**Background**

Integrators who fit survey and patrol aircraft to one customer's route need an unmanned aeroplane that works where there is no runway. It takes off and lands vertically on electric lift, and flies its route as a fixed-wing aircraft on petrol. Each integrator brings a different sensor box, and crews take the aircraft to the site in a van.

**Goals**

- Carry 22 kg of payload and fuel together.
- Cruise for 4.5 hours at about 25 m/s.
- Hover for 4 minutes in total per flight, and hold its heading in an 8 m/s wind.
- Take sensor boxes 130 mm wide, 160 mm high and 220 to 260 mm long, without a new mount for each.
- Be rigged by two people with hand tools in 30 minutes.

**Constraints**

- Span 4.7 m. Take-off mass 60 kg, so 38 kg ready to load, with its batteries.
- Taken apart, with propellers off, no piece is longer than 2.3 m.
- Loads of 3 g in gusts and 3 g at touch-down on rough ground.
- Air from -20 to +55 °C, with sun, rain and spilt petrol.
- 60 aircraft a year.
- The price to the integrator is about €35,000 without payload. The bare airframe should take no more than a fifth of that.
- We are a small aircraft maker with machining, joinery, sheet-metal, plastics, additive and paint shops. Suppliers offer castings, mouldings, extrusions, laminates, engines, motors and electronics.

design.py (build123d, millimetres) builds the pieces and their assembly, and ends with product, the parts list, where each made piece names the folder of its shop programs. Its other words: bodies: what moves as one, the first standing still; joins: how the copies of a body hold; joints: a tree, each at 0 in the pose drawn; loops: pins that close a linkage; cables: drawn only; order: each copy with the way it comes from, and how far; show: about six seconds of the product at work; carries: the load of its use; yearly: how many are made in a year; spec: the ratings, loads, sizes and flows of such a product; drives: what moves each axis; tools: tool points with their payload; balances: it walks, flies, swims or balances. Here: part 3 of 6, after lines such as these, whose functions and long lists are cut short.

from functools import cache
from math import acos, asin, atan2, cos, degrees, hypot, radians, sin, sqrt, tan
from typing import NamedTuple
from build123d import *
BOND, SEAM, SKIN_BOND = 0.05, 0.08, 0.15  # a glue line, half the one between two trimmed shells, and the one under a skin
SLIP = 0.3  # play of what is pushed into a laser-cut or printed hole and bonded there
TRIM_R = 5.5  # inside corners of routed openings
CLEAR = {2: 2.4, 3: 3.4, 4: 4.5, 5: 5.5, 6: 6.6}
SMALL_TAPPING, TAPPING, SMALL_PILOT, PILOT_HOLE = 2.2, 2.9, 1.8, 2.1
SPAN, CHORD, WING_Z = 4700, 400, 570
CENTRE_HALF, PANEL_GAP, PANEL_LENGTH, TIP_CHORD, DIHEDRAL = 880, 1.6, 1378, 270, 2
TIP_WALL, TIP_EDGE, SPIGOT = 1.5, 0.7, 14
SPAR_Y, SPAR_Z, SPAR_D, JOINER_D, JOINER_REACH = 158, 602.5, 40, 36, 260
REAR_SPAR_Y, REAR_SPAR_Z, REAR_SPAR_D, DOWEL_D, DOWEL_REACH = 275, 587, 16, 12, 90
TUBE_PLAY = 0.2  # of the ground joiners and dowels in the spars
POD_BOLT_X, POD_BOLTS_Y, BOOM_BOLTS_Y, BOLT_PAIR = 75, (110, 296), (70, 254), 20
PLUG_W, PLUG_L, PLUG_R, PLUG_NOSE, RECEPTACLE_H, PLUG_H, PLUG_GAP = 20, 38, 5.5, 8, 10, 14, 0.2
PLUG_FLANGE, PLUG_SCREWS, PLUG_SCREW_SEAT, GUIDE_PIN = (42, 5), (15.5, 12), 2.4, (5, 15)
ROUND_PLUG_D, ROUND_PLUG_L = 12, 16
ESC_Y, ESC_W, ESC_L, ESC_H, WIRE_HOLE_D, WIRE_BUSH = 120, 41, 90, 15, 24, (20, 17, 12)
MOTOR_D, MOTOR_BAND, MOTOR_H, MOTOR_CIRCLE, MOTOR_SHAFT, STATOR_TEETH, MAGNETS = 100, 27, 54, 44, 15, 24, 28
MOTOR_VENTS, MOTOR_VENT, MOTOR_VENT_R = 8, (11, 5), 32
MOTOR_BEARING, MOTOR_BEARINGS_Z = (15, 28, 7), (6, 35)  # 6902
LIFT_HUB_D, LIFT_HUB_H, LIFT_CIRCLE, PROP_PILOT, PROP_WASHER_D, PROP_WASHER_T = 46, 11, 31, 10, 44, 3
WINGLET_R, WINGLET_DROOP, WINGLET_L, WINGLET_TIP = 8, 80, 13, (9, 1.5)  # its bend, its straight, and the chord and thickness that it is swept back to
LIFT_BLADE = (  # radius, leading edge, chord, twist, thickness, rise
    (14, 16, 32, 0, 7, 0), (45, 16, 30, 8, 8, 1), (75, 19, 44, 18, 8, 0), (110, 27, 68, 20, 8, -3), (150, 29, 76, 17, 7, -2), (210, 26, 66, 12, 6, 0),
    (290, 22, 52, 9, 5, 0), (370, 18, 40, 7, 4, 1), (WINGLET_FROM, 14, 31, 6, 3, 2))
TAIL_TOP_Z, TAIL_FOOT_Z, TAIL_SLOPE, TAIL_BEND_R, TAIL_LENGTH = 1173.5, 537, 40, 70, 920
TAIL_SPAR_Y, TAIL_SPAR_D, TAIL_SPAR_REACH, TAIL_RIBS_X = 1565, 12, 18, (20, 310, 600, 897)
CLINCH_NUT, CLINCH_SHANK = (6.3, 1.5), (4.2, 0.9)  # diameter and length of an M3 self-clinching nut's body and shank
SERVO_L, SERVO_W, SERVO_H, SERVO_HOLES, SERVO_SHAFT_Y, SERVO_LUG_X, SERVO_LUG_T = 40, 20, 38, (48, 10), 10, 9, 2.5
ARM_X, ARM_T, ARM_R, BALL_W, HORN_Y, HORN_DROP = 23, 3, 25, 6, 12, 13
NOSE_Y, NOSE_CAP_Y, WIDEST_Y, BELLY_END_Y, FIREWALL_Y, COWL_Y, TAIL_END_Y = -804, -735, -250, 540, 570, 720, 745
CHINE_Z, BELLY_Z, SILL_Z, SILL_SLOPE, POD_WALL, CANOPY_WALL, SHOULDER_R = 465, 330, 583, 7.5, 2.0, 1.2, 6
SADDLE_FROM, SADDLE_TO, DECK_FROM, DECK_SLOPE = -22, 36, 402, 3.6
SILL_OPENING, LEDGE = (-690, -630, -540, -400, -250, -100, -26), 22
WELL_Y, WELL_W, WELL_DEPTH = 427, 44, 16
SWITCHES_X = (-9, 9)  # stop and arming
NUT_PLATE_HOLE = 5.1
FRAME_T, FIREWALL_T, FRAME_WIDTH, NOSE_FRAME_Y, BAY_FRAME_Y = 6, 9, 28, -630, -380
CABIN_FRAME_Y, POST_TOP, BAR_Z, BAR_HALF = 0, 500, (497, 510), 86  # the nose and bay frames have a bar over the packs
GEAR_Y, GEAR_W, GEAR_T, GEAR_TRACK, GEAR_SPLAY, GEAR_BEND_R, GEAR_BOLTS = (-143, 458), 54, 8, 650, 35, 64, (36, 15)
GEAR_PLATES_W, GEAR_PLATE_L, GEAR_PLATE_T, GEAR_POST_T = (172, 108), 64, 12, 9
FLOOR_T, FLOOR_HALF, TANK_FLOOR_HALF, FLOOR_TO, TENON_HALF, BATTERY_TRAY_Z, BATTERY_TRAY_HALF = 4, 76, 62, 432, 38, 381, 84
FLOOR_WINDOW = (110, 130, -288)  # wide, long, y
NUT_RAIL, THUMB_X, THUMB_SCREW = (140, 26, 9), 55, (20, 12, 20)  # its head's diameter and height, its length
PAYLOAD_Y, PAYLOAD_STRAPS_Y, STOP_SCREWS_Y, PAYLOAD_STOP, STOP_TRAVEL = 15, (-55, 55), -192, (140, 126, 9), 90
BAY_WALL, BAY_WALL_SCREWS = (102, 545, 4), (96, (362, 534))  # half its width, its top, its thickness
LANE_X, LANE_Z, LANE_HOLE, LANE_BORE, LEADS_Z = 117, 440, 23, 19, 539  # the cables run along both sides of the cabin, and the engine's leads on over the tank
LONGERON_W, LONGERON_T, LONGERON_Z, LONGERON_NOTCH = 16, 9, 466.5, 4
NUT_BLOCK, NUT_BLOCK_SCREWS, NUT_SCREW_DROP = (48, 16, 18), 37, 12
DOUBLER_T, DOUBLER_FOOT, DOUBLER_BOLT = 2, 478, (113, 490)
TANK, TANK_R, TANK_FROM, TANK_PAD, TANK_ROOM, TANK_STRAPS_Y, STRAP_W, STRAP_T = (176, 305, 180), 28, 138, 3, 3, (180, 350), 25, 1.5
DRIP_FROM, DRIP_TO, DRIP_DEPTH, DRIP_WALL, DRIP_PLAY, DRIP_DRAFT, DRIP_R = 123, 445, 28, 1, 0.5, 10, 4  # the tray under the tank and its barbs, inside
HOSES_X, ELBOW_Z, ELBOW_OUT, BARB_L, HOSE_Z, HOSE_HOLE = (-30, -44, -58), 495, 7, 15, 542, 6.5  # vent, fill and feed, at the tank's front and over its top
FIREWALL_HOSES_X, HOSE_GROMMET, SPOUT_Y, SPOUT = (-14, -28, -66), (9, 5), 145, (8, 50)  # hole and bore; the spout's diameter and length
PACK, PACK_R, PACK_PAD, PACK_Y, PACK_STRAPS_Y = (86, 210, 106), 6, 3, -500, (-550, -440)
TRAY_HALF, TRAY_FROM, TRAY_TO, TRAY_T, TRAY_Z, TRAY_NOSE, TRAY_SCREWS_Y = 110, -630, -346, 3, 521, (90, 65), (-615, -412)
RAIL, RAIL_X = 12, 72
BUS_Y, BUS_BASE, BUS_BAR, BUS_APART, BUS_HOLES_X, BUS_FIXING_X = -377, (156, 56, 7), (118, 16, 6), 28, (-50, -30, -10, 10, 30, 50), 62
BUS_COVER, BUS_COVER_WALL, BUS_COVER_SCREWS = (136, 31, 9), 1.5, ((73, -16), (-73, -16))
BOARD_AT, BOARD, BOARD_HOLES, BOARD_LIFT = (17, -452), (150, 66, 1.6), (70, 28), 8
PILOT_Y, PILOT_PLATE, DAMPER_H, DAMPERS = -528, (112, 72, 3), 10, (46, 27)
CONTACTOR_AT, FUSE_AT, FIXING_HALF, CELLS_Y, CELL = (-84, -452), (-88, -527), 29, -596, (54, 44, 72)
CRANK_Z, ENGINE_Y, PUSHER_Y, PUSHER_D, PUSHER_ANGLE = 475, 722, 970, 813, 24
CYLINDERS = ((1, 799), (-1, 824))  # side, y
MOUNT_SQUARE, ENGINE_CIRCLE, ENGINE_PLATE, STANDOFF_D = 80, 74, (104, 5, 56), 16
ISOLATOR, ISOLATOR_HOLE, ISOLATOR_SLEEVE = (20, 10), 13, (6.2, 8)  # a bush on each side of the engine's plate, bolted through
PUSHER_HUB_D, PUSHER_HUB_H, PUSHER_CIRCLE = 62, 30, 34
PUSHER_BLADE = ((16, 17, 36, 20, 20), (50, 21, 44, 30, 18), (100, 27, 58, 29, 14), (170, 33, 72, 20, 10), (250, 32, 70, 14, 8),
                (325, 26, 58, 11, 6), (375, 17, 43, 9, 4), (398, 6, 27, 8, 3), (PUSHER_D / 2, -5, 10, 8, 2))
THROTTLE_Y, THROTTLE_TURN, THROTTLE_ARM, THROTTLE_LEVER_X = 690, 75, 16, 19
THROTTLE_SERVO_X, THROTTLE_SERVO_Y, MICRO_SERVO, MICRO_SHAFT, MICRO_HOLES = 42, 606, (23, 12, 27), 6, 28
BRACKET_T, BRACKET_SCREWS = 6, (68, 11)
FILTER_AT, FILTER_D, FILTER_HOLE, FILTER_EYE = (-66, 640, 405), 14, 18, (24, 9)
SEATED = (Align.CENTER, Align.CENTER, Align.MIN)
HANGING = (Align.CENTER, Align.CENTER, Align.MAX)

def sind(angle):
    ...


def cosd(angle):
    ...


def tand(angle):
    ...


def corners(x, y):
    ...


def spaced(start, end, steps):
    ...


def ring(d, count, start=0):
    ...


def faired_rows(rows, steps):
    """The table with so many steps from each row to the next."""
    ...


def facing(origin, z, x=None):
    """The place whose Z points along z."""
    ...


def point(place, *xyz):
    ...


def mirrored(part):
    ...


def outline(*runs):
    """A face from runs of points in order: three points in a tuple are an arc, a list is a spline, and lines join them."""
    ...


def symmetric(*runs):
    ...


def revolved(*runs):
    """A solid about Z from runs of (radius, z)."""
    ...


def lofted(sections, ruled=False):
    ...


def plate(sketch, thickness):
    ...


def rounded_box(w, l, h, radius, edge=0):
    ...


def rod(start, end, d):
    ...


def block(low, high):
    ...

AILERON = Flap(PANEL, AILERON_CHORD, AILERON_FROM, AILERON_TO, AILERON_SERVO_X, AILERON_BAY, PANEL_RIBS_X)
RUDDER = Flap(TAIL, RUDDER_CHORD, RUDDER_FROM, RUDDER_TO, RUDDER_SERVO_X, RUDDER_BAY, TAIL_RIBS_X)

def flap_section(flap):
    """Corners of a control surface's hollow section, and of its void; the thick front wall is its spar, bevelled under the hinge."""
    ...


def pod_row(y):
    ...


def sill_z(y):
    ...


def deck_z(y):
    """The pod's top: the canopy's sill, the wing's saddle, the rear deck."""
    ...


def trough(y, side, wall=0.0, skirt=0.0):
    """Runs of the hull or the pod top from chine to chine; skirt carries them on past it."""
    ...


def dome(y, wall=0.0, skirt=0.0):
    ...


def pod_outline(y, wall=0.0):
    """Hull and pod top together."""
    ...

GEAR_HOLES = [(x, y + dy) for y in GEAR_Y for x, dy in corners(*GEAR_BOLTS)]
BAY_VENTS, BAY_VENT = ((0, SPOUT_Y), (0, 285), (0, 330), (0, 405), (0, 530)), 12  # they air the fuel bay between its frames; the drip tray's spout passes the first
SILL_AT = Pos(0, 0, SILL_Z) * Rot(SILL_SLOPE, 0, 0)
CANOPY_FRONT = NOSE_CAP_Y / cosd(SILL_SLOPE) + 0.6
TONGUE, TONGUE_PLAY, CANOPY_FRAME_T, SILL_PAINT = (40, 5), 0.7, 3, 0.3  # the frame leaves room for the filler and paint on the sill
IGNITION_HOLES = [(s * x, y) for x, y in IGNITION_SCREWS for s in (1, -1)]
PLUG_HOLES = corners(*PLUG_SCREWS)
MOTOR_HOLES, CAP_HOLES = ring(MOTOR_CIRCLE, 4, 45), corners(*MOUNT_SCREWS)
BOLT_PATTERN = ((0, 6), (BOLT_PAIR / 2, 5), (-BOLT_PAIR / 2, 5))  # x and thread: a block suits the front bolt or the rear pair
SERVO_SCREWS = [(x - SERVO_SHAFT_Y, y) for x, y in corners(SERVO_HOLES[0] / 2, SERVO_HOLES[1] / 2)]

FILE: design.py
def horn(flap):
    """Bonded under the control surface; its origin is on the hinge line."""
    front, back, eye = flap_section(flap)[0][3][0] + 3, flap.chord * 0.7, flap.horn_z()
    under = lambda y, drop=0: (y, flap.skin_z(flap.middle, y, -1) - BOND - drop)
    with BuildPart() as part:
        extrude(Plane.YZ * outline(under(front), under(back), under(back, 1.6), under(front, 1.6)), 10, both=True)
        with BuildSketch(Plane.YZ):
            add(outline(under(front, 1), under(back - 4, 1), (HORN_Y + 2, eye - 3.8), (HORN_Y - 3.8, eye + 1.5)))
            with Locations((HORN_Y, eye)):
                Circle(4.5)
                Circle(3.3 / 2, mode=Mode.SUBTRACT)
        extrude(amount=ARM_T / 2, both=True)
    return part.part


def make_aileron_horn():
    return horn(AILERON)


def make_ruddervator_horn():
    return horn(RUDDER)


# ---------------------------------------------------------------- inside the pod

GEAR_PLATE_Z = BELLY_Z + POD_WALL + BOND
FLOOR_Z = GEAR_PLATE_Z + GEAR_PLATE_T + BOND
DRIP_Z = FLOOR_Z + FLOOR_T + TANK_PAD
TANK_Z = DRIP_Z + DRIP_WALL
PACK_X, PACK_Z = (PACK[0] + PACK_PAD) / 2, BATTERY_TRAY_Z + BOND + FLOOR_T
MAIN_FRAME_Y, REAR_FRAME_Y = (y + NUT_BLOCK[1] / 2 + DOUBLER_T + BOND for y in POD_BOLTS_Y)
GEAR_FRAME_Y, GEAR_POST_Y = GEAR_Y[1] - FRAME_T / 2, GEAR_Y[0] - GEAR_POST_T / 2

FRAME_STATIONS = [*((y, FRAME_T) for y in (NOSE_FRAME_Y, BAY_FRAME_Y, CABIN_FRAME_Y, MAIN_FRAME_Y, REAR_FRAME_Y, GEAR_FRAME_Y)), (GEAR_POST_Y, GEAR_POST_T), (FIREWALL_Y - FIREWALL_T, FIREWALL_T)]
NUT_SCREWS = [(s * POD_BOLT_X + t * NUT_BLOCK_SCREWS / 2, WING_Z - NUT_SCREW_DROP) for s, t in corners(1, 1)]
DOUBLER_BOLTS = [(s * DOUBLER_BOLT[0], DOUBLER_BOLT[1]) for s in (1, -1)]
WALL_SCREWS = [(s * BAY_WALL_SCREWS[0], z) for z in BAY_WALL_SCREWS[1] for s in (1, -1)]
LANES = [(LANE_X, LANE_Z), (-LANE_X, LANE_Z)]
MOUNTS = [(x, CRANK_Z + z) for x, z in corners(MOUNT_SQUARE / 2, MOUNT_SQUARE / 2)]
ENGINE_SCREWS = ring(ENGINE_CIRCLE, 4)
FIREWALL_BOLTS = [(x, CRANK_Z + z) for x, z in ENGINE_SCREWS]
BRACKET_HOLES = [(BRACKET_SCREWS[0], CRANK_Z + s * BRACKET_SCREWS[1]) for s in (1, -1)]
GROMMET_AT, GROMMET_D = (0, 536), 12
FIREWALL_HOSES = [(x, GROMMET_AT[1]) for x in FIREWALL_HOSES_X]
RAIL_Z, FRAME_PLAY = TRAY_Z - TRAY_T - RAIL / 2, 0.2


def frame_place(y, thickness=FRAME_T):
    return Pos(0, y + thickness / 2) * Rot(90, 0, 0)


def longeron_x(y):
    """The longeron's outer edge, which lies against the hull and the pod top on both sides of their seam."""
    def inner(side):
        rim, (corner, _, _) = trough(y, side, POD_WALL + 0.12)[:2]
        return rim[0] + (corner[0] - rim[0]) * (LONGERON_Z + side * LONGERON_T / 2 - rim[1]) / (corner[1] - rim[1])

    return min(inner(1), inner(-1))


def halving_x(y, thickness):
    """Where a frame's notch and the longeron's meet."""
    return round(longeron_x(y + thickness / 2)) - LONGERON_W + LONGERON_NOTCH


def window(*points, radius=8):
    with BuildSketch() as opening:
        add(symmetric(*points))
        fillet(opening.vertices(), radius)
    return opening.sketch


def frame(y, opening=None, holes=(), cuts=(), thickness=FRAME_T, bar=False):
    """A plywood frame from y aft, cut to the shell at its smaller face and notched for the longerons; a bar across its top carries the tray's rails."""
    notches = [(s * (halving_x(y, thickness) - BOND + CHORD / 2), LONGERON_Z, CHORD, LONGERON_T + FRAME_PLAY) for s in (1, -1)]
    if bar:
        notches += [(0, BAR_Z[1] + CHORD / 2, 2 * (pod_row(y)[1] - LEDGE), CHORD), *((s * RAIL_X, RAIL_Z, RAIL + FRAME_PLAY, RAIL + 2 * BOND) for s in (1, -1))]
    with BuildSketch() as sketch:
        add(outline(*pod_outline(y + thickness * (y > WIDEST_Y), POD_WALL + 0.07)))
        if bar:
            with Locations((0, BAR_Z[1])):
                Rectangle(2 * BAR_HALF, FRAME_WIDTH, align=(Align.CENTER, Align.MAX))
        if opening:
            add(opening, mode=Mode.SUBTRACT)
        for x, z, d in holes:
            with Locations((x, z)):
                Circle(d / 2, mode=Mode.SUBTRACT)
        for x, z, w, h in (*cuts, *notches):
            with Locations((x, z)):
                Rectangle(w, h, mode=Mode.SUBTRACT)
    return plate(sketch.sketch, thickness)


def tenon_slot(z):
    """Takes the tenon of a floor whose underside is at z."""
    return 0, z + (FLOOR_T + SLIP) / 2 - BOND, 2 * (TENON_HALF + SLIP), FLOOR_T + SLIP


def make_nose_frame():
    opening = window((BATTERY_TRAY_HALF - 14, PACK_Z + 14), (pod_row(NOSE_FRAME_Y)[0] - FRAME_WIDTH, CHINE_Z), (BAR_HALF, BAR_Z[1] - FRAME_WIDTH))
    return frame(NOSE_FRAME_Y, opening, cuts=[tenon_slot(PACK_Z - FLOOR_T)], bar=True)


def make_bay_frame():
    """The lift packs slide through it on their tray."""
    chine, seam = pod_row(BAY_FRAME_Y)[:2]
    return frame(BAY_FRAME_Y, window((BATTERY_TRAY_HALF + 22, BATTERY_TRAY_Z), (chine - FRAME_WIDTH, CHINE_Z), (seam - FRAME_WIDTH, BAR_Z[0])), cuts=[tenon_slot(FLOOR_Z)], bar=True)


def make_cabin_frame():
    """Bears the floor under the payload."""
    side = pod_row(CABIN_FRAME_Y)[0] - FRAME_WIDTH
    opening = window((FLOOR_HALF + 6, FLOOR_Z - BOND), (BAY_WALL[0] + 2, FLOOR_Z + FRAME_WIDTH), (side, LANE_Z), (side, POST_TOP + FRAME_WIDTH))
    return frame(CABIN_FRAME_Y, opening, cuts=[(0, POST_TOP + CHORD / 2, CHORD, CHORD)])


def tank_opening():
    with BuildSketch() as opening:
        with Locations((0, TANK_Z + TANK[2] / 2)):
            RectangleRounded(TANK[0] + 2 * TANK_ROOM, TANK[2] + 2 * TANK_ROOM, TANK_R + TANK_ROOM)
        with Locations((0, FLOOR_Z - BOND)):
            Rectangle(2 * (TANK_FLOOR_HALF + SLIP), TANK_R, align=(Align.CENTER, Align.MIN))
    return opening.sketch


def make_main_frame():
    sizes = ((NUT_SCREWS + DOUBLER_BOLTS, CLEAR[5]), (LANES, LANE_HOLE), (WALL_SCREWS, NUT_PLATE_HOLE))
    return frame(MAIN_FRAME_Y, tank_opening(), [(x, z, d) for spots, d in sizes for x, z in spots])


def make_rear_frame():
    holes = [(x, z, CLEAR[5]) for x, z in NUT_SCREWS + DOUBLER_BOLTS] + [(x, HOSE_Z, HOSE_HOLE) for x in HOSES_X]
    return frame(REAR_FRAME_Y, tank_opening(), holes, [(0, LEADS_Z - 4, 28, 18)])


def make_gear_frame():
    chine, seam, _, flat = pod_row(GEAR_FRAME_Y)[:4]
    opening = window((flat + 8, FLOOR_Z + FRAME_WIDTH), (chine - FRAME_WIDTH, CHINE_Z), (seam - FRAME_WIDTH, deck_z(GEAR_FRAME_Y) - 18), radius=12)
    return frame(GEAR_FRAME_Y, opening, cuts=[(0, GEAR_PLATE_Z, GEAR_PLATES_W[1] + 0.4, 2 * (GEAR_PLATE_T + BOND))])


def make_gear_post():
    """Carries the front arch's load from its plate into the pod's side and the longeron, and lets the tank pass."""
    y, foot, chine = GEAR_POST_Y + GEAR_POST_T, FLOOR_HALF + 0.5, pod_row(GEAR_Y[0])[0]
    inner = [(foot, FLOOR_Z), (foot, FLOOR_Z + 5), (foot + 20, FLOOR_Z + 24), (chine - FRAME_WIDTH - 6, LANE_Z), (chine - FRAME_WIDTH + 4, POST_TOP)]
    with BuildSketch() as post:
        add([outline(*pod_outline(y, POD_WALL + 0.07)), outline(*trough(y, 1, POD_WALL))])
        add(outline(*inner[::-1], (CHORD, FLOOR_Z), (CHORD, POST_TOP)), mode=Mode.INTERSECT)
        fillet([v for v in post.vertices() if abs(v.Y - LANE_Z) < 0.01], 12)
        with Locations((halving_x(GEAR_POST_Y, GEAR_POST_T) - BOND, LONGERON_Z)):
            Rectangle(CHORD, LONGERON_T + FRAME_PLAY, align=(Align.MIN, Align.CENTER), mode=Mode.SUBTRACT)
    return plate(post.sketch, GEAR_POST_T)


def make_firewall():
    """The heads of the standoffs' screws lie in its four large holes."""
    sizes = ((MOUNTS, 12), (FIREWALL_BOLTS, CLEAR[6]), (FIREWALL_HOSES, HOSE_GROMMET[0]), ([GROMMET_AT], GROMMET_D), (BRACKET_HOLES, PILOT_HOLE))
    return frame(FIREWALL_Y - FIREWALL_T, holes=[(x, z, d) for spots, d in sizes for x, z in spots], thickness=FIREWALL_T)


def make_longeron():
    """Runs from the nose frame to the firewall behind the shells' seam; its notches space the frames."""
    edge = [(longeron_x(y), y) for y in spaced(NOSE_FRAME_Y, FIREWALL_Y, 60)]
    arcs = lambda points: zip(points[:-2:2], points[1::2], points[2::2])
    with BuildSketch() as strip:
        add(outline(*arcs(edge), *arcs([(x - LONGERON_W, y) for x, y in edge[::-3]])))
        for y, thickness in FRAME_STATIONS:
            with Locations((halving_x(y, thickness), y + thickness / 2)):
                Rectangle(CHORD, thickness + FRAME_PLAY, align=(Align.MAX, Align.CENTER), mode=Mode.SUBTRACT)
    return plate(strip.sketch, LONGERON_T)


def make_doubler():
    """Lies between a frame and its two nut blocks, and takes their pull down into the frame's sides."""
    top, bar, leg = WING_Z - POD_WALL - 0.5, BAY_WALL[1] + 1, BAY_WALL[0] + 1
    chine, seam = pod_row(REAR_FRAME_Y + FRAME_T)[:2]
    with BuildSketch() as sketch:
        add(symmetric((seam - 8, top), (seam - 3, top - 5), (chine - 6, DOUBLER_FOOT), (leg, DOUBLER_FOOT), (leg, bar)))
        with Locations(*NUT_SCREWS, *DOUBLER_BOLTS):
            Circle(CLEAR[5] / 2, mode=Mode.SUBTRACT)
    return plate(sketch.sketch, DOUBLER_T)


def make_bay_wall():
    """Shuts the fuel bay off from the cabin, and is the payload's rear stop."""
    half, top, thickness = BAY_WALL
    with BuildSketch() as wall:
        add(window((half, FLOOR_Z + FLOOR_T + BOND), (half, top), radius=10))
        with Locations(*WALL_SCREWS):
            Circle(CLEAR[3] / 2, mode=Mode.SUBTRACT)
    return plate(wall.sketch, thickness)


T_NUT, T_NUT_HOLE, SHORT_T_NUT = (8, 19, 1.5, 11), 8.1, 8  # barrel, flange, its thickness, length
GEAR_NUTS, THUMB_NUTS = corners(*GEAR_BOLTS), [(THUMB_X, 0), (-THUMB_X, 0)]
SLED_SCREWS_Y = BAY_FRAME_Y + FRAME_T + BOND + NUT_RAIL[1] / 2


def nut_carrier(width, length, thickness, nuts):
    with BuildSketch() as sketch:
        RectangleRounded(width, length, 6)
        with Locations(*nuts):
            Circle(T_NUT_HOLE / 2, mode=Mode.SUBTRACT)
    return plate(sketch.sketch, thickness)


def make_front_gear_plate():
    return nut_carrier(GEAR_PLATES_W[0], GEAR_PLATE_L, GEAR_PLATE_T, GEAR_NUTS)


def make_rear_gear_plate():
    return nut_carrier(GEAR_PLATES_W[1], GEAR_PLATE_L, GEAR_PLATE_T, GEAR_NUTS)


def make_nut_rail():
    return nut_carrier(*NUT_RAIL, THUMB_NUTS)


def make_floor():
    """Tenoned into the bay frame, open ahead of the payload, notched for its straps, and narrower under the tank."""
    front, shoulder = BAY_FRAME_Y + FRAME_T + BOND, MAIN_FRAME_Y - BOND
    with BuildSketch() as floor:
        add(symmetric((TENON_HALF, BAY_FRAME_Y), (TENON_HALF, front), (FLOOR_HALF, front), (FLOOR_HALF, shoulder), (TANK_FLOOR_HALF, shoulder), (TANK_FLOOR_HALF, FLOOR_TO)))
        with Locations(*GEAR_HOLES[:4]):
            Circle(T_NUT[1] / 2 + 1, mode=Mode.SUBTRACT)
        with Locations(*[(x, STOP_SCREWS_Y) for x, _ in THUMB_NUTS]):
            Circle(CLEAR[6] / 2, mode=Mode.SUBTRACT)
        with Locations(*[(s * FLOOR_HALF, y) for y in PAYLOAD_STRAPS_Y for s in (1, -1)]):
            Rectangle(4 * STRAP_T, STRAP_W + 2, mode=Mode.SUBTRACT)
        with Locations((0, FLOOR_WINDOW[2])):
            RectangleRounded(*FLOOR_WINDOW[:2], 20, mode=Mode.SUBTRACT)
        with Locations((0, SPOUT_Y)):
            Circle(BAY_VENT / 2, mode=Mode.SUBTRACT)
    return plate(floor.sketch, FLOOR_T)


def make_payload_stop():
    """Slid against the payload's front and clamped by two thumb screws."""
    width, length, thickness = PAYLOAD_STOP
    with BuildSketch() as stop:
        RectangleRounded(width, length, 6)
        with Locations(*THUMB_NUTS):
            SlotCenterToCenter(STOP_TRAVEL, CLEAR[6], rotation=90, mode=Mode.SUBTRACT)
        RectangleRounded(2 * THUMB_X - 28, length - 30, 10, mode=Mode.SUBTRACT)
    return plate(stop.sketch, thickness)


def make_battery_tray():
    """Carries both packs out into the cabin; its tenon enters the nose frame, and two thumb screws hold its rear."""
    shoulder, rear = NOSE_FRAME_Y + FRAME_T + SLIP, SLED_SCREWS_Y + NUT_RAIL[1] / 2
    with BuildSketch() as tray:
        add(symmetric((TENON_HALF - 3, NOSE_FRAME_Y - 3), (TENON_HALF, NOSE_FRAME_Y), (TENON_HALF, shoulder), (BATTERY_TRAY_HALF - 22, shoulder), (BATTERY_TRAY_HALF, shoulder + 34),
                      (BATTERY_TRAY_HALF, BAY_FRAME_Y + FRAME_T), (NUT_RAIL[0] / 2, rear)))
        with Locations(*[(x, PACK_Y + y) for x, y in corners(PACK_X, 48)]):
            SlotOverall(70, 36, rotation=90, mode=Mode.SUBTRACT)
        with Locations(*[(x, SLED_SCREWS_Y) for x, _ in THUMB_NUTS]):
            Circle(CLEAR[6] / 2, mode=Mode.SUBTRACT)
    return plate(tray.sketch, FLOOR_T)


RAIL_TO = BAY_FRAME_Y + FRAME_T


def make_tray_rail():
    with BuildPart() as rail:
        add(block((-RAIL / 2, NOSE_FRAME_Y, -RAIL / 2), (RAIL / 2, RAIL_TO, RAIL / 2)))
        with Locations(*[(0, y) for y in TRAY_SCREWS_Y]):
            Hole(PILOT_HOLE / 2)
    return rail.part


def make_nut_block():
    """Stands flush in the deck, so that a wing bolt clamps its sleeve to metal; z = 0 is its top."""
    with BuildPart() as nut:
        Box(*NUT_BLOCK, align=HANGING)
        for x, thread in BOLT_PATTERN:
            with Locations((x, 0)):
                Hole(thread / 2)
        for s in (1, -1):
            add(rod((s * NUT_BLOCK_SCREWS / 2, -CHORD, -NUT_SCREW_DROP), (s * NUT_BLOCK_SCREWS / 2, CHORD, -NUT_SCREW_DROP), 5), mode=Mode.SUBTRACT)
    return nut.part


def make_canopy_frame():
    """Stiffens the canopy's rim, lies on the sill and carries the tongue."""
    rim = [point(SILL_AT.inverse(), dome(y, CANOPY_WALL + 0.2, -CANOPY_FRAME_T - SILL_PAINT)[0][0], y - CANOPY_FRAME_T * sind(SILL_SLOPE), sill_z(y)) for y in spaced(NOSE_CAP_Y + 2, SADDLE_FROM - 12, 27)]
    outer = [(p.X, p.Y) for p in rim]
    inner = [(x - 14 - 8 * (k < 5), y) for k, (x, y) in enumerate(outer)][1:-1] + [(outer[-1][0] - 14, outer[-1][1] - 14)]
    tip = CANOPY_FRONT - TONGUE[1]
    with BuildSketch() as sketch:
        add(symmetric((TONGUE[0] / 2 - 2, tip), (TONGUE[0] / 2, tip + 3), (TONGUE[0] / 2, outer[0][1]), *zip(outer[:-2:2], outer[1::2], outer[2::2]), outer[-1]))
        add(symmetric(*zip(inner[:-2:2], inner[1::2], inner[2::2]), inner[-1]), mode=Mode.SUBTRACT)
    return plate(sketch.sketch, CANOPY_FRAME_T)


def make_tank_pad():
    with BuildSketch() as pad:
        RectangleRounded(TANK[0] - 2 * TANK_R, TANK[1] - 2 * TANK_R, 8)
    return plate(pad.sketch, TANK_PAD)


def drip_shape(wall, rise=0):
    """The inside of the drip tray, or with a wall its outside; z = 0 is the tank's bottom, and rise carries it on past the rim."""
    radius, flat, top = TANK_R + DRIP_PLAY + wall, TANK[0] / 2 - TANK_R, DRIP_DEPTH + rise
    bilge = tuple((flat + radius * sind(a), radius - wall - radius * cosd(a)) for a in spaced(0, 90 - DRIP_DRAFT, 2))
    out = lambda z: wall / cosd(DRIP_DRAFT) + (z - DRIP_DEPTH) * tand(DRIP_DRAFT)
    ends = [(y + s * out(z), z) for y, s in ((DRIP_FROM, -1), (DRIP_TO, 1)) for z in (-TANK_R, top + 1)[::s]]
    with BuildPart() as shape:
        extrude(Plane.XZ * symmetric(bilge, (bilge[2][0] + (top - bilge[2][1]) * tand(DRIP_DRAFT), top)), 2 * DRIP_TO, both=True)
        extrude(Plane.YZ * outline(*ends), TANK[0], both=True, mode=Mode.INTERSECT)
        fillet([edge for end in shape.faces().sort_by(Axis.Y)[::len(shape.faces()) - 1] for edge in end.edges() if edge.center().Z < top - 0.1], DRIP_R + wall)
    return shape.part


def make_drip_tray():
    """Lies under the tank and its barbs, and slides in with them; what leaks runs out of its spout without touching the hull."""
    with BuildPart() as tray:
        add(drip_shape(DRIP_WALL))
        add(drip_shape(0, 1), mode=Mode.SUBTRACT)
        with Locations((0, SPOUT_Y)):
            Cylinder(HOSE_GROMMET[0] / 2, 4 * DRIP_WALL, mode=Mode.SUBTRACT)
    return tray.part


def make_battery_pad():
    """Stands between the two lift packs, and gives when they swell."""
    with BuildSketch() as pad:
        RectangleRounded(PACK[2] - 2 * PACK_R, PACK[1], 4)
    return plate(pad.sketch, PACK_PAD)


TRAY_SCREWS = [(s * RAIL_X, y) for s in (1, -1) for y in TRAY_SCREWS_Y]
FIXINGS = [(x, y + s * FIXING_HALF) for x, y in (CONTACTOR_AT, FUSE_AT) for s in (1, -1)] + [(s * BUS_FIXING_X, BUS_Y) for s in (1, -1)]
BOARD_SCREWS = [(BOARD_AT[0] + x, BOARD_AT[1] + y) for x, y in corners(*BOARD_HOLES)]
FOOT_T = 3


def make_equipment_tray():
    with BuildSketch() as tray:
        add(window((TRAY_NOSE[0], TRAY_FROM), (TRAY_HALF, TRAY_FROM + TRAY_NOSE[1]), (TRAY_HALF, TRAY_TO), radius=6))
        for places, d in ((TRAY_SCREWS, 3.2), (FIXINGS, CLEAR[4]), (BOARD_SCREWS, CLEAR[3])):
            with Locations(*places):
                Circle(d / 2, mode=Mode.SUBTRACT)
        with Locations((0, BOARD_AT[1]), (0, PILOT_Y)):
            SlotOverall(70, 36, mode=Mode.SUBTRACT)
        with Locations(*[(s * (CELL[0] + STRAP_T), CELLS_Y) for s in (1, -1)]):
            SlotOverall(STRAP_W + 6, 2 * STRAP_T, rotation=90, mode=Mode.SUBTRACT)
    return plate(tray.sketch, TRAY_T)


def make_autopilot_plate():
    with BuildSketch() as sketch:
        RectangleRounded(*PILOT_PLATE[:2], 8)
        with Locations(*corners(*DAMPERS)):
            Circle(2.05, mode=Mode.SUBTRACT)
    return plate(sketch.sketch, PILOT_PLATE[2])


BARS_AT = ((0, -BUS_APART / 2), (-10, BUS_APART / 2))  # plus, minus
PLUS_X, MINUS_X = BUS_HOLES_X[1:5], [BARS_AT[1][0] + x for x in BUS_HOLES_X[1:3] + BUS_HOLES_X[4:]]


def make_bus_base():
    with BuildPart() as base:
        add(rounded_box(*BUS_BASE, 5))
        with Locations(*[(x, y, FOOT_T) for x, y in BARS_AT]):
            Box(BUS_BAR[0] + 2 * SLIP, BUS_BAR[1] + 2 * SLIP, BUS_BASE[2], align=SEATED, mode=Mode.SUBTRACT)
        # a groove under each bar clears the screws' tips
        with Locations(*[(x, y, FOOT_T / 2) for x, y in BARS_AT]):
            Box(BUS_BAR[0] - 10, 7, FOOT_T, align=SEATED, mode=Mode.SUBTRACT)
        with Locations(*[(s * BUS_FIXING_X, 0, FOOT_T) for s in (1, -1)]):
            Cylinder(4.2, BUS_BASE[2], align=SEATED, mode=Mode.SUBTRACT)
            Hole(CLEAR[4] / 2)
        with Locations(*BUS_COVER_SCREWS):
            Hole(0.4 * TAPPING)
    return base.part


def make_bus_cover():
    """Keeps fingers and tools off the plus bar; its notches slide over the lugs' insulated barrels."""
    (w, length, h), wall, front = BUS_COVER, BUS_COVER_WALL, -BUS_BASE[1] / 2
    barrels = [(x, BARS_AT[0][1] + LUG_REACH) for x in PLUS_X] + [(BUS_HOLES_X[0] - LUG_REACH, BARS_AT[0][1])]
    with BuildPart() as cover:
        with Locations((0, front + length / 2)):
            add(rounded_box(w, length, h, 2, 1))
        with Locations((0, BUS_COVER_SCREWS[0][1])):
            add(rounded_box(BUS_BASE[0], 10, FOOT_T, 2))
        add(block((wall - w / 2, front + wall, 0), (w / 2 - wall, front + length - wall, h - wall)), mode=Mode.SUBTRACT)
        with BuildSketch():
            with Locations(*[(x, y + length / 2) for x, y in barrels]):
                SlotCenterToCenter(length, 10, rotation=90)
            with Locations(*BUS_COVER_SCREWS):
                Circle(CLEAR[3] / 2)
        extrude(amount=h, mode=Mode.SUBTRACT)
    return cover.part


def make_bus_bar():
    with BuildSketch() as bar:
        RectangleRounded(*BUS_BAR[:2], 2)
        with Locations(*[(x, 0) for x in BUS_HOLES_X]):
            Circle(5 / 2, mode=Mode.SUBTRACT)
    return plate(bar.sketch, BUS_BAR[2])


def make_servo_board():
    with BuildPart() as board:
        add(rounded_box(*BOARD, 3))
        with Locations(*corners(*BOARD_HOLES)):
            Hole(3.2 / 2)
    return board.part


def make_switch_well():
    with BuildPart() as well:
        add(rounded_box(WELL_W, WELL_W, 1, 2))
        with Locations((0, 0, -WELL_DEPTH - FOOT_T)):
            add(rounded_box(WELL_W - 3.6, WELL_W - 3.6, WELL_DEPTH + FOOT_T, TRIM_R))
        with Locations((0, 0, -WELL_DEPTH)):
            add(rounded_box(WELL_W - 7, WELL_W - 7, WELL_DEPTH + 2, 4), mode=Mode.SUBTRACT)
        with Locations(*[(x, 0) for x in SWITCHES_X]):
            Hole(6.2 / 2)
    return well.part


STANDOFF_L, STANDOFF_THREAD, STANDOFF_DRILL = ENGINE_Y - 2 * ENGINE_PLATE[1] - ISOLATOR[1] - FIREWALL_Y, 16, 21


def make_standoff():
    r, tip = STANDOFF_D / 2, 2.5 / tand(59)
    end = [(0, STANDOFF_DRILL + tip), (2.5, STANDOFF_DRILL), (2.5, STANDOFF_THREAD), (3, STANDOFF_THREAD), (3, 0), (r - 0.5, 0), (r, 0.5)]
    return revolved(*end, *((x, STANDOFF_L - z) for x, z in end[::-1]))


def mount_plate(hole):
    with BuildSketch() as sketch:
        RectangleRounded(ENGINE_PLATE[0], ENGINE_PLATE[0], 12)
        Circle(ENGINE_PLATE[2] / 2, mode=Mode.SUBTRACT)
        for places, d in ((corners(MOUNT_SQUARE / 2, MOUNT_SQUARE / 2), hole), (ENGINE_SCREWS, CLEAR[5])):
            with Locations(*places):
                Circle(d / 2, mode=Mode.SUBTRACT)
    return plate(sketch.sketch, ENGINE_PLATE[1])


def make_engine_plate():
    """Its corners lie between the isolators."""
    return mount_plate(ISOLATOR_HOLE)


def make_firewall_plate():
    """The standoffs are clamped to metal."""
    return mount_plate(CLEAR[6])


MICRO_SCREWS = [(s * MICRO_HOLES / 2 - MICRO_SHAFT, 0) for s in (1, -1)]


def make_throttle_bracket():
    """Holds the throttle servo on the firewall, clear of the engine's heat and shaking."""
    x, middle, plate_edge = THROTTLE_SERVO_X, THROTTLE_SERVO_Y - MICRO_SHAFT, ENGINE_PLATE[0] / 2 + 0.5
    over_plate, high = FIREWALL_Y + ENGINE_PLATE[1] + SLIP, MICRO_SERVO[1] / 2 + 4
    with BuildPart() as bracket:
        add(block((plate_edge, FIREWALL_Y, -BRACKET_SCREWS[1] - 6), (BRACKET_SCREWS[0] + 6, FIREWALL_Y + BRACKET_T, BRACKET_SCREWS[1] + 6)))
        add(block((x, over_plate, -high), (BRACKET_SCREWS[0] - 5, over_plate + BRACKET_T, high)))
        add(block((x, over_plate, -high), (x + BRACKET_T, middle + MICRO_HOLES / 2 + 5, high)))
        with Locations((x, middle)):
            Box(3 * BRACKET_T, MICRO_SERVO[0] + 0.6, MICRO_SERVO[1] + 0.6, mode=Mode.SUBTRACT)
        add([rod((x, THROTTLE_SERVO_Y + y, 0), (x + BRACKET_T, THROTTLE_SERVO_Y + y, 0), SMALL_PILOT) for y, _ in MICRO_SCREWS], mode=Mode.SUBTRACT)
        add([rod((x, FIREWALL_Y, z - CRANK_Z), (x, FIREWALL_Y + BRACKET_T, z - CRANK_Z), CLEAR[3]) for x, z in BRACKET_HOLES], mode=Mode.SUBTRACT)
    return bracket.part


LIFT_SCREWS, PUSHER_SCREWS = ring(LIFT_CIRCLE, 4, 45), ring(PUSHER_CIRCLE, 6, 30)


def washer_plate(d, screws, size):
    with BuildSketch() as sketch:
        Circle(d / 2)
        Circle(PROP_PILOT / 2 + 0.15, mode=Mode.SUBTRACT)
        with Locations(*screws):
            Circle(CLEAR[size] / 2, mode=Mode.SUBTRACT)
    return plate(sketch.sketch, PROP_WASHER_T)


def make_lift_washer():
    return washer_plate(PROP_WASHER_D, LIFT_SCREWS, 4)


def make_pusher_washer():
    return washer_plate(PUSHER_HUB_D - 6, PUSHER_SCREWS, 5)


# ---------------------------------------------------------------- bought units

def propeller(rows, hub_d, hub_h, screws, size, tip_rows=()):
    """Two blades; it pulls along +Z as it turns anticlockwise about it."""
    def section(radius, lead, chord, twist, thickness, rise=0, droop=0):
        shape = ((1, 0.06), (0.7, 0.36), (0.35, 0.5), (0.1, 0.36), (0, 0), (0.1, -0.3), (0.35, -0.42), (0.7, -0.26), (1, -0.06))
        return Pos(radius, 0, hub_h / 2 + rise) * Rot(0, droop, 0) * Rot(twist, 0, 0) * (Plane.YZ * outline([(lead - s * chord, t * thickness) for s, t in shape]))

    with BuildPart() as prop:
        Cylinder(hub_d / 2, hub_h, align=SEATED)
        with PolarLocations(0, 2):
            add(lofted([section(*row) for row in faired_rows(rows, 3)]))
            if tip_rows:
                add(lofted([section(*row) for row in tip_rows]))
        Hole(PROP_PILOT / 2 + 0.03)
        with Locations(*screws):
            Hole(size / 2 + 0.1)
    return prop.part


def winglet_rows():
    """The blade's last section is bent down, and its leading edge is swept back."""
    radius, lead, chord, twist, thickness, rise = LIFT_BLADE[-1]
    bend, rows = WINGLET_R * radians(WINGLET_DROOP), []
    for t in spaced(0, 1, 8):
        run = t * (bend + WINGLET_L)
        droop, straight, swept = degrees(min(run, bend) / WINGLET_R), max(run - bend, 0), (chord - WINGLET_TIP[0]) * t * t
        rows.append((radius + WINGLET_R * sind(droop) + straight * cosd(droop), lead - swept, chord - swept, twist * (1 - t), thickness + (WINGLET_TIP[1] - thickness) * t,
                     rise - WINGLET_R * (1 - cosd(droop)) - straight * sind(droop), droop))
    return rows


@cache
def make_anticlockwise_propeller():
    return propeller(LIFT_BLADE, LIFT_HUB_D, LIFT_HUB_H, LIFT_SCREWS, 4, winglet_rows())


def make_clockwise_propeller():
    return mirrored(make_anticlockwise_propeller())


def make_pusher_propeller():
    return propeller(PUSHER_BLADE, PUSHER_HUB_D, PUSHER_HUB_H, PUSHER_SCREWS, 5)


def make_motor_stator():
    """Base, bearing tube and the wound stack."""
    r, seat, low, high = MOTOR_D / 2 - 1, MOTOR_BEARING[1] / 2, MOTOR_BEARINGS_Z[0], MOTOR_BEARINGS_Z[1]
    top = high + MOTOR_BEARING[2]
    with BuildPart() as stator:
        add(revolved((seat - 2, 0), (r - 5, 0), (r, 5), (r, MOTOR_BAND), (r - 2, MOTOR_BAND), (r - 2, 6), (r - 6, 3), (27, 3), (27, 9), (18, 9), (18, MOTOR_BAND + 1), (29, MOTOR_BAND + 1),
                     (29, top), (seat, top), (seat, high), (seat - 2, high), (seat - 2, low + MOTOR_BEARING[2]), (seat, low + MOTOR_BEARING[2]), (seat, low), (seat - 2, low)))
        with Locations((0, 0, (MOTOR_BAND + 1 + top) / 2)):
            with PolarLocations(35.5, STATOR_TEETH):
                Box(15, 4, top - MOTOR_BAND - 1)
                Box(11, 6.8, top - MOTOR_BAND + 4)
        with Locations(*MOTOR_HOLES):
            Cylinder(2, 8, align=SEATED, mode=Mode.SUBTRACT)
        with Locations((0, 0, 8)):
            with PolarLocations(r, 6):
                Cylinder(3, 8, rotation=(0, 90, 0), mode=Mode.SUBTRACT)
    return stator.part


def make_motor_rotor():
    """Bell, magnets and shaft."""
    r, shaft, low, top = MOTOR_D / 2, MOTOR_SHAFT / 2 - 0.02, MOTOR_BEARINGS_Z[0] - BOND, MOTOR_BEARINGS_Z[1] + MOTOR_BEARING[2] + BOND
    with BuildPart() as rotor:
        add(revolved((0, 2), (shaft + 2, 2), (shaft + 2, low), (shaft, low), (shaft, top), (shaft + 2, top), (shaft + 2, top + 3), (21, top + 3), (27, MOTOR_H - 3), (r - 3, top + 3), (r - 3, MOTOR_BAND + 1),
                     (r, MOTOR_BAND + 1), (r, top + 3), (r - 2, top + 5), (26, MOTOR_H), (PROP_PILOT / 2, MOTOR_H), (PROP_PILOT / 2, MOTOR_H + LIFT_HUB_H + 1), (PROP_PILOT / 2 - 1, MOTOR_H + LIFT_HUB_H + 2),
                     (0, MOTOR_H + LIFT_HUB_H + 2)))
        with Locations((0, 0, MOTOR_BAND + 1.5)):
            with PolarLocations(r - 4.4, MAGNETS):
                Box(3.6, 8, top - MOTOR_BAND - 2, align=SEATED)
        with Locations(*[(x, y, MOTOR_H) for x, y in LIFT_SCREWS]):
            Cylinder(2, 8, align=HANGING, mode=Mode.SUBTRACT)
        with BuildSketch(Plane.XY.offset(top + 3)):
            with PolarLocations(MOTOR_VENT_R, MOTOR_VENTS, 180 / MOTOR_VENTS):
                SlotOverall(*MOTOR_VENT)
        extrude(amount=MOTOR_H, mode=Mode.SUBTRACT)
    return rotor.part


def make_motor_bearing():
    a, b, w = MOTOR_BEARING[0] / 2, MOTOR_BEARING[1] / 2, MOTOR_BEARING[2]
    return revolved((a, 0), (a + 2, 0), (a + 2, 0.5), (b - 2, 0.5), (b - 2, 0), (b, 0), (b, w), (b - 2, w), (b - 2, w - 0.5), (a + 2, w - 0.5), (a + 2, w), (a, w))


def make_speed_controller():
    return rounded_box(ESC_W, ESC_L, ESC_H, 3, 1.5)


CRANK_D, NOSE_END, HUB_FACE = 20, 212, PUSHER_Y - PUSHER_HUB_H / 2 - ENGINE_Y
CARB_R, CARB_FROM, FUEL_NIPPLE, SHROUD = 16, -60, (-24, -42), (50, 122, 94, 86)  # the shroud: from and to along the cylinder, long, high
CHOKE_Y = -52


def make_engine():
    """Crankcase, shrouded cylinders and carburettor; the origin is on the crank's axis at the mounting face."""
    throttle = THROTTLE_Y - ENGINE_Y
    inner, outer, long, high = SHROUD
    with BuildPart() as engine:
        add(Rot(-90, 0, 0) * revolved((10, CARB_FROM), (CARB_R + 2, CARB_FROM), (CARB_R, CARB_FROM + 4), (CARB_R, 0), (45, 0), (45, 12), (41, 16), (41, 125), (24, 150), (17, 185), (17, NOSE_END),
                                      (CRANK_D / 2 + 0.03, NOSE_END), (CRANK_D / 2 + 0.03, 115), (33, 115), (33, 30), (10, 30)))
        for s, y in CYLINDERS:
            middle = y - ENGINE_Y
            side = facing((s * inner, middle, 0), (s, 0, 0), (0, 1, 0))
            add(rod((s * 34, middle, 0), (s * inner, middle, 0), 56))
            add(side * rounded_box(long, high, outer - inner, 14, 8))
            add(side * Pos(0, 0, outer - inner) * rounded_box(long - 28, high - 26, 11, 10, 4))
            add(rod((s * outer, middle + 14, -2), (s * (outer + 22), middle + 14, -2), 13))
            with Locations(*[(s * x, middle, high / 2) for x in (68, 104)]):
                Box(4, long - 34, 4)
        add([rod((0, CHOKE_Y, 2 - CARB_R), (0, CHOKE_Y, -CARB_R - 4), 5), block((-3, CHOKE_Y - 22, -CARB_R - 6), (3, CHOKE_Y + 3, -CARB_R - 4))])
        add(rod((3 - CARB_R, FUEL_NIPPLE[1], 0), (*FUEL_NIPPLE, 0), 4))
        add(rod((0, FUEL_NIPPLE[1], 0), (*FUEL_NIPPLE, 0), 2.5), mode=Mode.SUBTRACT)
        add(rod((-CARB_R - 1, throttle, 0), (CARB_R + 1, throttle, 0), 5.06), mode=Mode.SUBTRACT)
        add([rod((x, 0, z), (x, 10, z), 5) for x, z in ENGINE_SCREWS], mode=Mode.SUBTRACT)
    return engine.part

def make_muffler():
    """Hangs under a cylinder; z = 0 is its flange."""
    with BuildPart() as muffler:
        with Locations((0, 0, -6)):
            add(rounded_box(40, 46, 6, 6))
        with Locations((0, 13, -60)):
            add(rounded_box(64, 106, 54, 12, 6))
        add(rod((0, -27, -58), (0, -27, -160), 24))
        add(rod((0, -27, -50), (0, -27, -160), 22), mode=Mode.SUBTRACT)
    return muffler.part


def make_crankshaft():
    """With its webs and the propeller's hub; Z runs aft."""
    r = CRANK_D / 2
    with BuildPart() as crank:
        add(revolved((0, 40), (30, 40), (30, 52), (r, 52), (r, 102), (30, 102), (30, 114.9), (r, 114.9), (r, NOSE_END + 0.1), (19, NOSE_END + 0.1), (27, NOSE_END + 7), (27, HUB_FACE), (PROP_PILOT / 2, HUB_FACE),
                     (PROP_PILOT / 2, HUB_FACE + PUSHER_HUB_H + 1), (PROP_PILOT / 2 - 1, HUB_FACE + PUSHER_HUB_H + 2), (0, HUB_FACE + PUSHER_HUB_H + 2)))
        with Locations(*[(x, y, HUB_FACE) for x, y in PUSHER_SCREWS]):
            Cylinder(2.5, 15, align=HANGING, mode=Mode.SUBTRACT)
    return crank.part


def throttle_lever(z):
    """Along X from its shaft, with the hole for a ball link."""
    with BuildPart() as lever:
        with BuildSketch(Plane.XY.offset(z)):
            with Locations((THROTTLE_ARM / 2, 0)):
                SlotCenterToCenter(THROTTLE_ARM, 8)
            with Locations((THROTTLE_ARM, 0)):
                Circle(3.1 / 2, mode=Mode.SUBTRACT)
        extrude(amount=ARM_T)
    return lever.part


def make_butterfly():
    """Z along its shaft, X aft; drawn shut."""
    with BuildPart() as valve:
        add(revolved((0, -CARB_R - 2), (4, -CARB_R - 2), (4, -CARB_R - 0.1), (2.5, -CARB_R - 0.1), (2.5, CARB_R + 0.1), (4, CARB_R + 0.1), (4, THROTTLE_LEVER_X), (0, THROTTLE_LEVER_X)))
        Cylinder(9.8, 1, rotation=(0, 90, 0))
        add(Rot(0, 0, 90 - THROTTLE_TURN / 2) * throttle_lever(THROTTLE_LEVER_X))
    return valve.part


def make_throttle_servo():
    """Z along its shaft; z = 0 is the underside of its lugs."""
    with BuildPart() as servo:
        with Locations((-MICRO_SHAFT, 0, 6 - MICRO_SERVO[2])):
            add(rounded_box(*MICRO_SERVO, 1.5, 1))
        with Locations((-MICRO_SHAFT, 0)):
            add(rounded_box(MICRO_HOLES + 5, MICRO_SERVO[1] - 1, 2, 1.5))
        Cylinder(2.53, MICRO_SERVO[2], align=SEATED, mode=Mode.SUBTRACT)
        with Locations(*MICRO_SCREWS):
            Hole(CLEAR[2] / 2)
    return servo.part


THROTTLE_ROD_X = THROTTLE_LEVER_X + ARM_T + BALL_W / 2


def make_throttle_output():
    """Its arm is as long as the carburettor's lever and parallel to it."""
    arm = THROTTLE_SERVO_X - THROTTLE_ROD_X - BALL_W / 2 - ARM_T
    with BuildPart() as output:
        add(rod((0, 0, BOND), (0, 0, arm), 5))
        add(Rot(0, 0, THROTTLE_TURN / 2 - 90) * throttle_lever(arm))
    return output.part


def make_isolator():
    """Drawn as squeezed; z = 0 is the face of the engine's plate."""
    bore, spigot_r, r, depth = ISOLATOR_SLEEVE[1] / 2, ISOLATOR_HOLE / 2, ISOLATOR[0] / 2, ENGINE_PLATE[1] / 2
    return revolved((bore, -depth), (spigot_r, -depth), (spigot_r, 0), (r, 0), (r, ISOLATOR[1] - 2), (r - 2, ISOLATOR[1]), (bore, ISOLATOR[1]))


def make_isolator_sleeve():
    """The bolt is tightened on it, which sets the bushes' squeeze."""
    return tube_piece(*ISOLATOR_SLEEVE, 0, 2 * ISOLATOR[1] + ENGINE_PLATE[1])


def make_ignition_box():
    """Hangs by its flange; z = 0 is the flange's top."""
    with BuildPart() as box:
        with Locations((0, 0, -4)):
            add(rounded_box(142, 30, 4, 4))
        with Locations((0, 0, -19)):
            add(rounded_box(56, 48, 19, 4))
        with Locations(*IGNITION_HOLES):
            Hole(3 / 2)
    return box.part


def make_servo():
    """Z along its shaft."""
    with BuildPart() as servo:
        with Locations((-SERVO_SHAFT_Y, 0, -SERVO_H / 2)):
            add(rounded_box(SERVO_L, SERVO_W, SERVO_H, 2, 1))
        with Locations((-SERVO_SHAFT_Y, 0, SERVO_LUG_X)):
            add(rounded_box(SERVO_HOLES[0] + 7, SERVO_W - 2, SERVO_LUG_T, 2))
        Cylinder(6.5, ARM_X - 1, align=SEATED)
        with Locations((0, 0, SERVO_LUG_X)):
            Cylinder(3.03, SERVO_H, align=SEATED, mode=Mode.SUBTRACT)
        with Locations(*SERVO_SCREWS):
            Hole(1.7)
    return servo.part


def make_servo_arm():
    with BuildPart() as arm:
        add(rod((0, 0, SERVO_LUG_X + BOND), (0, 0, ARM_X), 6))
        extrude(Plane.XY.offset(ARM_X) * outline(((6, -0.5), (0, 6), (-6, -0.5)), ((-4, -ARM_R), (0, -ARM_R - 4), (4, -ARM_R))), ARM_T, dir=(0, 0, 1))
        with Locations((0, -ARM_R)):
            Hole(3.1 / 2)
    return arm.part


def pushrod(length):
    with BuildPart() as link:
        add(rod((4, 0, 0), (length - 4, 0, 0), 3))
        for x, s in ((0, 1), (length, -1)):
            add(rod((x + s * 6, 0, 0), (x + s * 20, 0, 0), 5))
            with Locations((x, 0)):
                Cylinder(5.5, BALL_W - 2)
                Hole(3.03)
    return link.part


def make_aileron_pushrod():
    return pushrod(AILERON.link)


def make_ruddervator_pushrod():
    return pushrod(RUDDER.link)


def make_throttle_pushrod():
    return pushrod(THROTTLE_Y - THROTTLE_SERVO_Y)


def make_link_ball():
    h = BALL_W / 2
    return revolved((1.53, -h), (3.7, -h), (3.7, 0.9 - h), (3, 0.9 - h), (3, h - 0.9), (3.7, h - 0.9), (3.7, h), (1.53, h))


def make_clinch_nut():
    (body, high), (shank, deep) = CLINCH_NUT, CLINCH_SHANK
    return revolved((1.5, -deep), (shank / 2, -deep), (shank / 2, 0), (body / 2, 0), (body / 2, high), (1.5, high))


def connector_flange():
    """Its screws are sunk in from z = 0."""
    with BuildPart() as flange:
        add(rounded_box(PLUG_FLANGE[0], PLUG_L, PLUG_FLANGE[1], PLUG_R))
        with Locations(*PLUG_HOLES):
            Hole(CLEAR[3] / 2)
            Cylinder(3.1, PLUG_FLANGE[1] - PLUG_SCREW_SEAT, align=SEATED, mode=Mode.SUBTRACT)
    return flange.part


def make_wing_receptacle():
    with BuildPart() as receptacle:
        add([connector_flange(), Pos(0, 0, 1) * rounded_box(PLUG_W, PLUG_L, RECEPTACLE_H - 1, PLUG_R)])
        add(rounded_box(PLUG_W - 5, PLUG_L - 5, PLUG_NOSE + 0.5, 3), mode=Mode.SUBTRACT)
        with Locations((PLUG_SCREWS[0], 0)):
            Hole((GUIDE_PIN[0] + SLIP) / 2)
    return receptacle.part


def make_wing_plug():
    """Its guide pin enters before the contacts do. It stands outboard, so that a boom does not seat on the wrong side."""
    r, high = GUIDE_PIN[0] / 2, GUIDE_PIN[1]
    with BuildPart() as plug:
        add([Pos(0, 0, -PLUG_GAP) * Rot(180, 0, 0) * connector_flange(), Pos(0, 0, -PLUG_H) * rounded_box(PLUG_W, PLUG_L, PLUG_H - 1, PLUG_R)])
        with Locations((0, 0, -1)):
            add(rounded_box(PLUG_W - 5.6, PLUG_L - 5.6, PLUG_NOSE + 1, 3, 1))
        with Locations((0, 0, PLUG_NOSE)):
            with GridLocations(0, 7, 1, 4):
                Cylinder(2, PLUG_NOSE - 2, align=HANGING, mode=Mode.SUBTRACT)
        with Locations((PLUG_SCREWS[0], 0, -1)):
            add(revolved((0, 0), (r, 0), (r, high - 4), (r - 1.7, high), (0, high)))
    return plug.part


def make_round_receptacle():
    """Its mouth is at z = 0."""
    r = ROUND_PLUG_D / 2
    return revolved((0, -ROUND_PLUG_L), (r - 1, -ROUND_PLUG_L), (r, 1 - ROUND_PLUG_L), (r, 0), (r - 1.5, 0), (r - 2, -0.5), (r - 2, -8), (0, -8))


def make_round_plug():
    r = ROUND_PLUG_D / 2
    return revolved((0, -7), (r - 2.6, -7), (r - 2, -6.4), (r - 2, 0.5), (r, 0.5), (r, ROUND_PLUG_L - 3), (r - 2, ROUND_PLUG_L), (0, ROUND_PLUG_L))


def carbon_tube(d, bore, length):
    r, half = d / 2, length / 2
    return revolved((bore / 2, -half), (r - 0.5, -half), (r, 0.5 - half), (r, half - 0.5), (r - 0.5, half), (bore / 2, half))


TAIL_SPAR_L = TAIL_LENGTH + TAIL_SPAR_REACH + TAIL_SPAR_REACH - SPIGOT


def make_main_spar():
    return carbon_tube(SPAR_D, JOINER_D + TUBE_PLAY, 2 * CENTRE_HALF)


def make_rear_spar():
    return carbon_tube(REAR_SPAR_D, DOWEL_D + TUBE_PLAY, 2 * CENTRE_HALF)


def make_joiner():
    return carbon_tube(JOINER_D, JOINER_D - 4, 2 * JOINER_REACH)


def make_dowel():
    return carbon_tube(DOWEL_D, DOWEL_D - 4, 2 * DOWEL_REACH)


def make_tail_spar():
    return carbon_tube(TAIL_SPAR_D, TAIL_SPAR_D - 2, TAIL_SPAR_L)


def make_fuel_tank():
    """With a sealed service cap and three barbed elbows in front; y = 0 is its front wall."""
    w, length, h = TANK
    with BuildPart() as tank:
        with Locations((0, length / 2, h / 2)):
            Box(w, length, h)
        fillet(tank.edges(), TANK_R)
        add(rod((0, -16, h - 52), (0, 1, h - 52), 44))
        with BuildPart(mode=Mode.SUBTRACT) as room:
            with Locations((0, length / 2, h / 2)):
                Box(w - 3, length - 3, h - 3)
            fillet(room.edges(), TANK_R - 1.5)
        for x in HOSES_X:
            with Locations((x, 0, ELBOW_Z - TANK_Z)):
                add([rod((0, 1, 0), (0, -ELBOW_OUT - 3, 0), 7), rod((0, -ELBOW_OUT, 0), (0, -ELBOW_OUT, BARB_L), 4)])
                add([rod((0, 3, 0), (0, -ELBOW_OUT - 2, 0), 3), rod((0, -ELBOW_OUT, 0), (0, -ELBOW_OUT, BARB_L), 2.5)], mode=Mode.SUBTRACT)
    return tank.part


def make_fuel_filter():
    r = FILTER_D / 2
    return revolved((1.25, -24), (2, -24), (2, -16), (r, -14), (r, 14), (2, 16), (2, 24), (1.25, 24))


FILLER_L = 30


def make_fuel_filler():
    """z = 0 is the face that bears on the sump."""
    return revolved((3, -1.5), (8, -1.5), (8, 0), (5, 0), (5, FILLER_L - 10), (2, FILLER_L - 8), (2, FILLER_L), (1.25, FILLER_L), (1.25, 6), (3, 6))


def make_filler_nut():
    with BuildPart() as nut:
        add(hex_prism(16, 5))
        Hole(5)
    return nut.part


def grommet(hole, bore, wall):
    r, half = hole / 2, wall / 2
    lip = r + 1.2
    return revolved((bore / 2, -half - 1.5), (lip, -half - 1.5), (lip, -half), (r, -half), (r, half), (lip, half), (lip, half + 1.5), (bore / 2, half + 1.5))


def make_cable_grommet():
    return grommet(GROMMET_D, 7, FIREWALL_T)


def make_lane_grommet():
    return grommet(LANE_HOLE, LANE_BORE, FRAME_T)


def make_filter_grommet():
    return grommet(FILTER_HOLE, FILTER_D - 0.5, FILTER_EYE[1])


def make_wire_bush():
    return tube_piece(WIRE_BUSH[1], WIRE_BUSH[0] - 2 * BOND, -WIRE_BUSH[2], 0)


def make_vent_grommet():
    return grommet(*HOSE_GROMMET, POD_WALL)


def make_hose_grommet():
    return grommet(*HOSE_GROMMET, FIREWALL_T)


def make_drain_spout():
    with BuildPart() as spout:
        add([grommet(*HOSE_GROMMET, DRIP_WALL), tube_piece(HOSE_GROMMET[1], SPOUT[0], -SPOUT[1], -DRIP_WALL)])
    return spout.part


def strap(half, bottom, top, radius, foot, knee, bulge=0):
    """A loop round a load and the plate that it lies on; it is wider by bulge at its knee."""
    with BuildSketch() as band:
        arc = ((half + BOND, top - radius), (half - radius + (radius + BOND) * cosd(45), top - radius + (radius + BOND) * sind(45)), (half - radius, top + BOND))
        loop = symmetric((foot + BOND, bottom - BOND), (half + bulge + BOND, knee), arc)
        add(loop)
        offset(amount=STRAP_T)
        add(loop, mode=Mode.SUBTRACT)
    return plate(band.sketch, STRAP_W)


PACK_TERMINALS = ((-16, 85), (16, 85))  # on the rear face: plus, minus


def make_tank_strap():
    return strap(TANK[0] / 2, FLOOR_Z, TANK_Z + TANK[2], TANK_R, TANK_FLOOR_HALF, TANK_Z + 14, 2.2)


def make_battery_strap():
    return strap(PACK_X + PACK[0] / 2, PACK_Z - FLOOR_T, PACK_Z + PACK[2], PACK_R, BATTERY_TRAY_HALF, PACK_Z)


def make_avionics_strap():
    return strap(CELL[0] + BOND, TRAY_Z - TRAY_T, TRAY_Z + CELL[2], 2, CELL[0] + BOND, TRAY_Z)


def make_payload_strap():
    half, top = FLOOR_HALF - 2 * STRAP_T, FLOOR_Z + FLOOR_T
    with BuildPart() as band:
        add(strap(half, FLOOR_Z, top, 0.1, half, FLOOR_Z + 1))
        with Locations((0, top + STRAP_T)):
            Box(40, 9, STRAP_W + 6, align=(Align.CENTER, Align.MIN, Align.CENTER))
    return band.part


def make_thumb_screw():
    head, high, length = THUMB_SCREW
    return revolved((0, -length), (2.4, -length), (3, 0.6 - length), (3, 0), (8, 0), (8, 4), (head / 2, 5), (head / 2, high - 1), (head / 2 - 1, high), (0, high))


def make_lift_battery():
    with BuildPart() as pack:
        Box(*PACK, align=SEATED)
        fillet(pack.edges().filter_by(Axis.Y), PACK_R)
        add([rod((x, 0, z), (x, PACK[1] / 2 + 8, z), 11) for x, z in PACK_TERMINALS])
    return pack.part


STUD_HALF, CONTACTOR_H, FUSE_H = 11, 46, 22


def with_studs(body, height):
    with BuildPart() as unit:
        add(rounded_box(24, 2 * FIXING_HALF + 12, FOOT_T, 5))
        add(body)
        with Locations((0, STUD_HALF, height), (0, -STUD_HALF, height)):
            Cylinder(4, 8, align=SEATED)
        with Locations((0, FIXING_HALF), (0, -FIXING_HALF)):
            Hole(CLEAR[4] / 2)
    return unit.part


def make_contactor():
    return with_studs(rounded_box(42, 42, CONTACTOR_H, 18, 3), CONTACTOR_H)


def make_main_fuse():
    return with_studs(rounded_box(28, 44, FUSE_H, 4, 2), FUSE_H)


LUG_REACH, LUG_H, RING_LUG, FEED_LUG = 10, 11, (9, 1, 8), (11, 2, 9)  # the palm's width and thickness, the barrel


def flag_lug(wide, thickness, barrel):
    with BuildPart() as lug:
        with BuildSketch():
            with Locations((0, LUG_REACH / 2)):
                SlotCenterToCenter(LUG_REACH, wide, rotation=90)
        extrude(amount=thickness)
        with Locations((0, LUG_REACH)):
            Cylinder(barrel / 2, LUG_H, align=SEATED)
        Hole(5.3 / 2)
    return lug.part


def make_ring_lug():
    return flag_lug(*RING_LUG)


def make_feed_lug():
    return flag_lug(*FEED_LUG)


PILOT, GNSS, RADIO, RECEIVER, AIRSPEED = (94, 44, 10), (48, 16), (34, 58, 14), (42, 24, 12), (20, 28, 12)


def make_autopilot():
    with BuildPart() as pilot:
        add(rounded_box(*PILOT, 4, 1))
        with Locations((0, 0, PILOT[2])):
            add(rounded_box(38, 38, 18, 5, 2))
        with Locations(*[(x, y, PILOT[2]) for x in (-38, -28, 28, 38) for y in (-10, 10)]):
            Box(5, 14, 1.5, align=SEATED)
    return pilot.part


def make_avionics_battery():
    return rounded_box(*CELL, 3, 2)
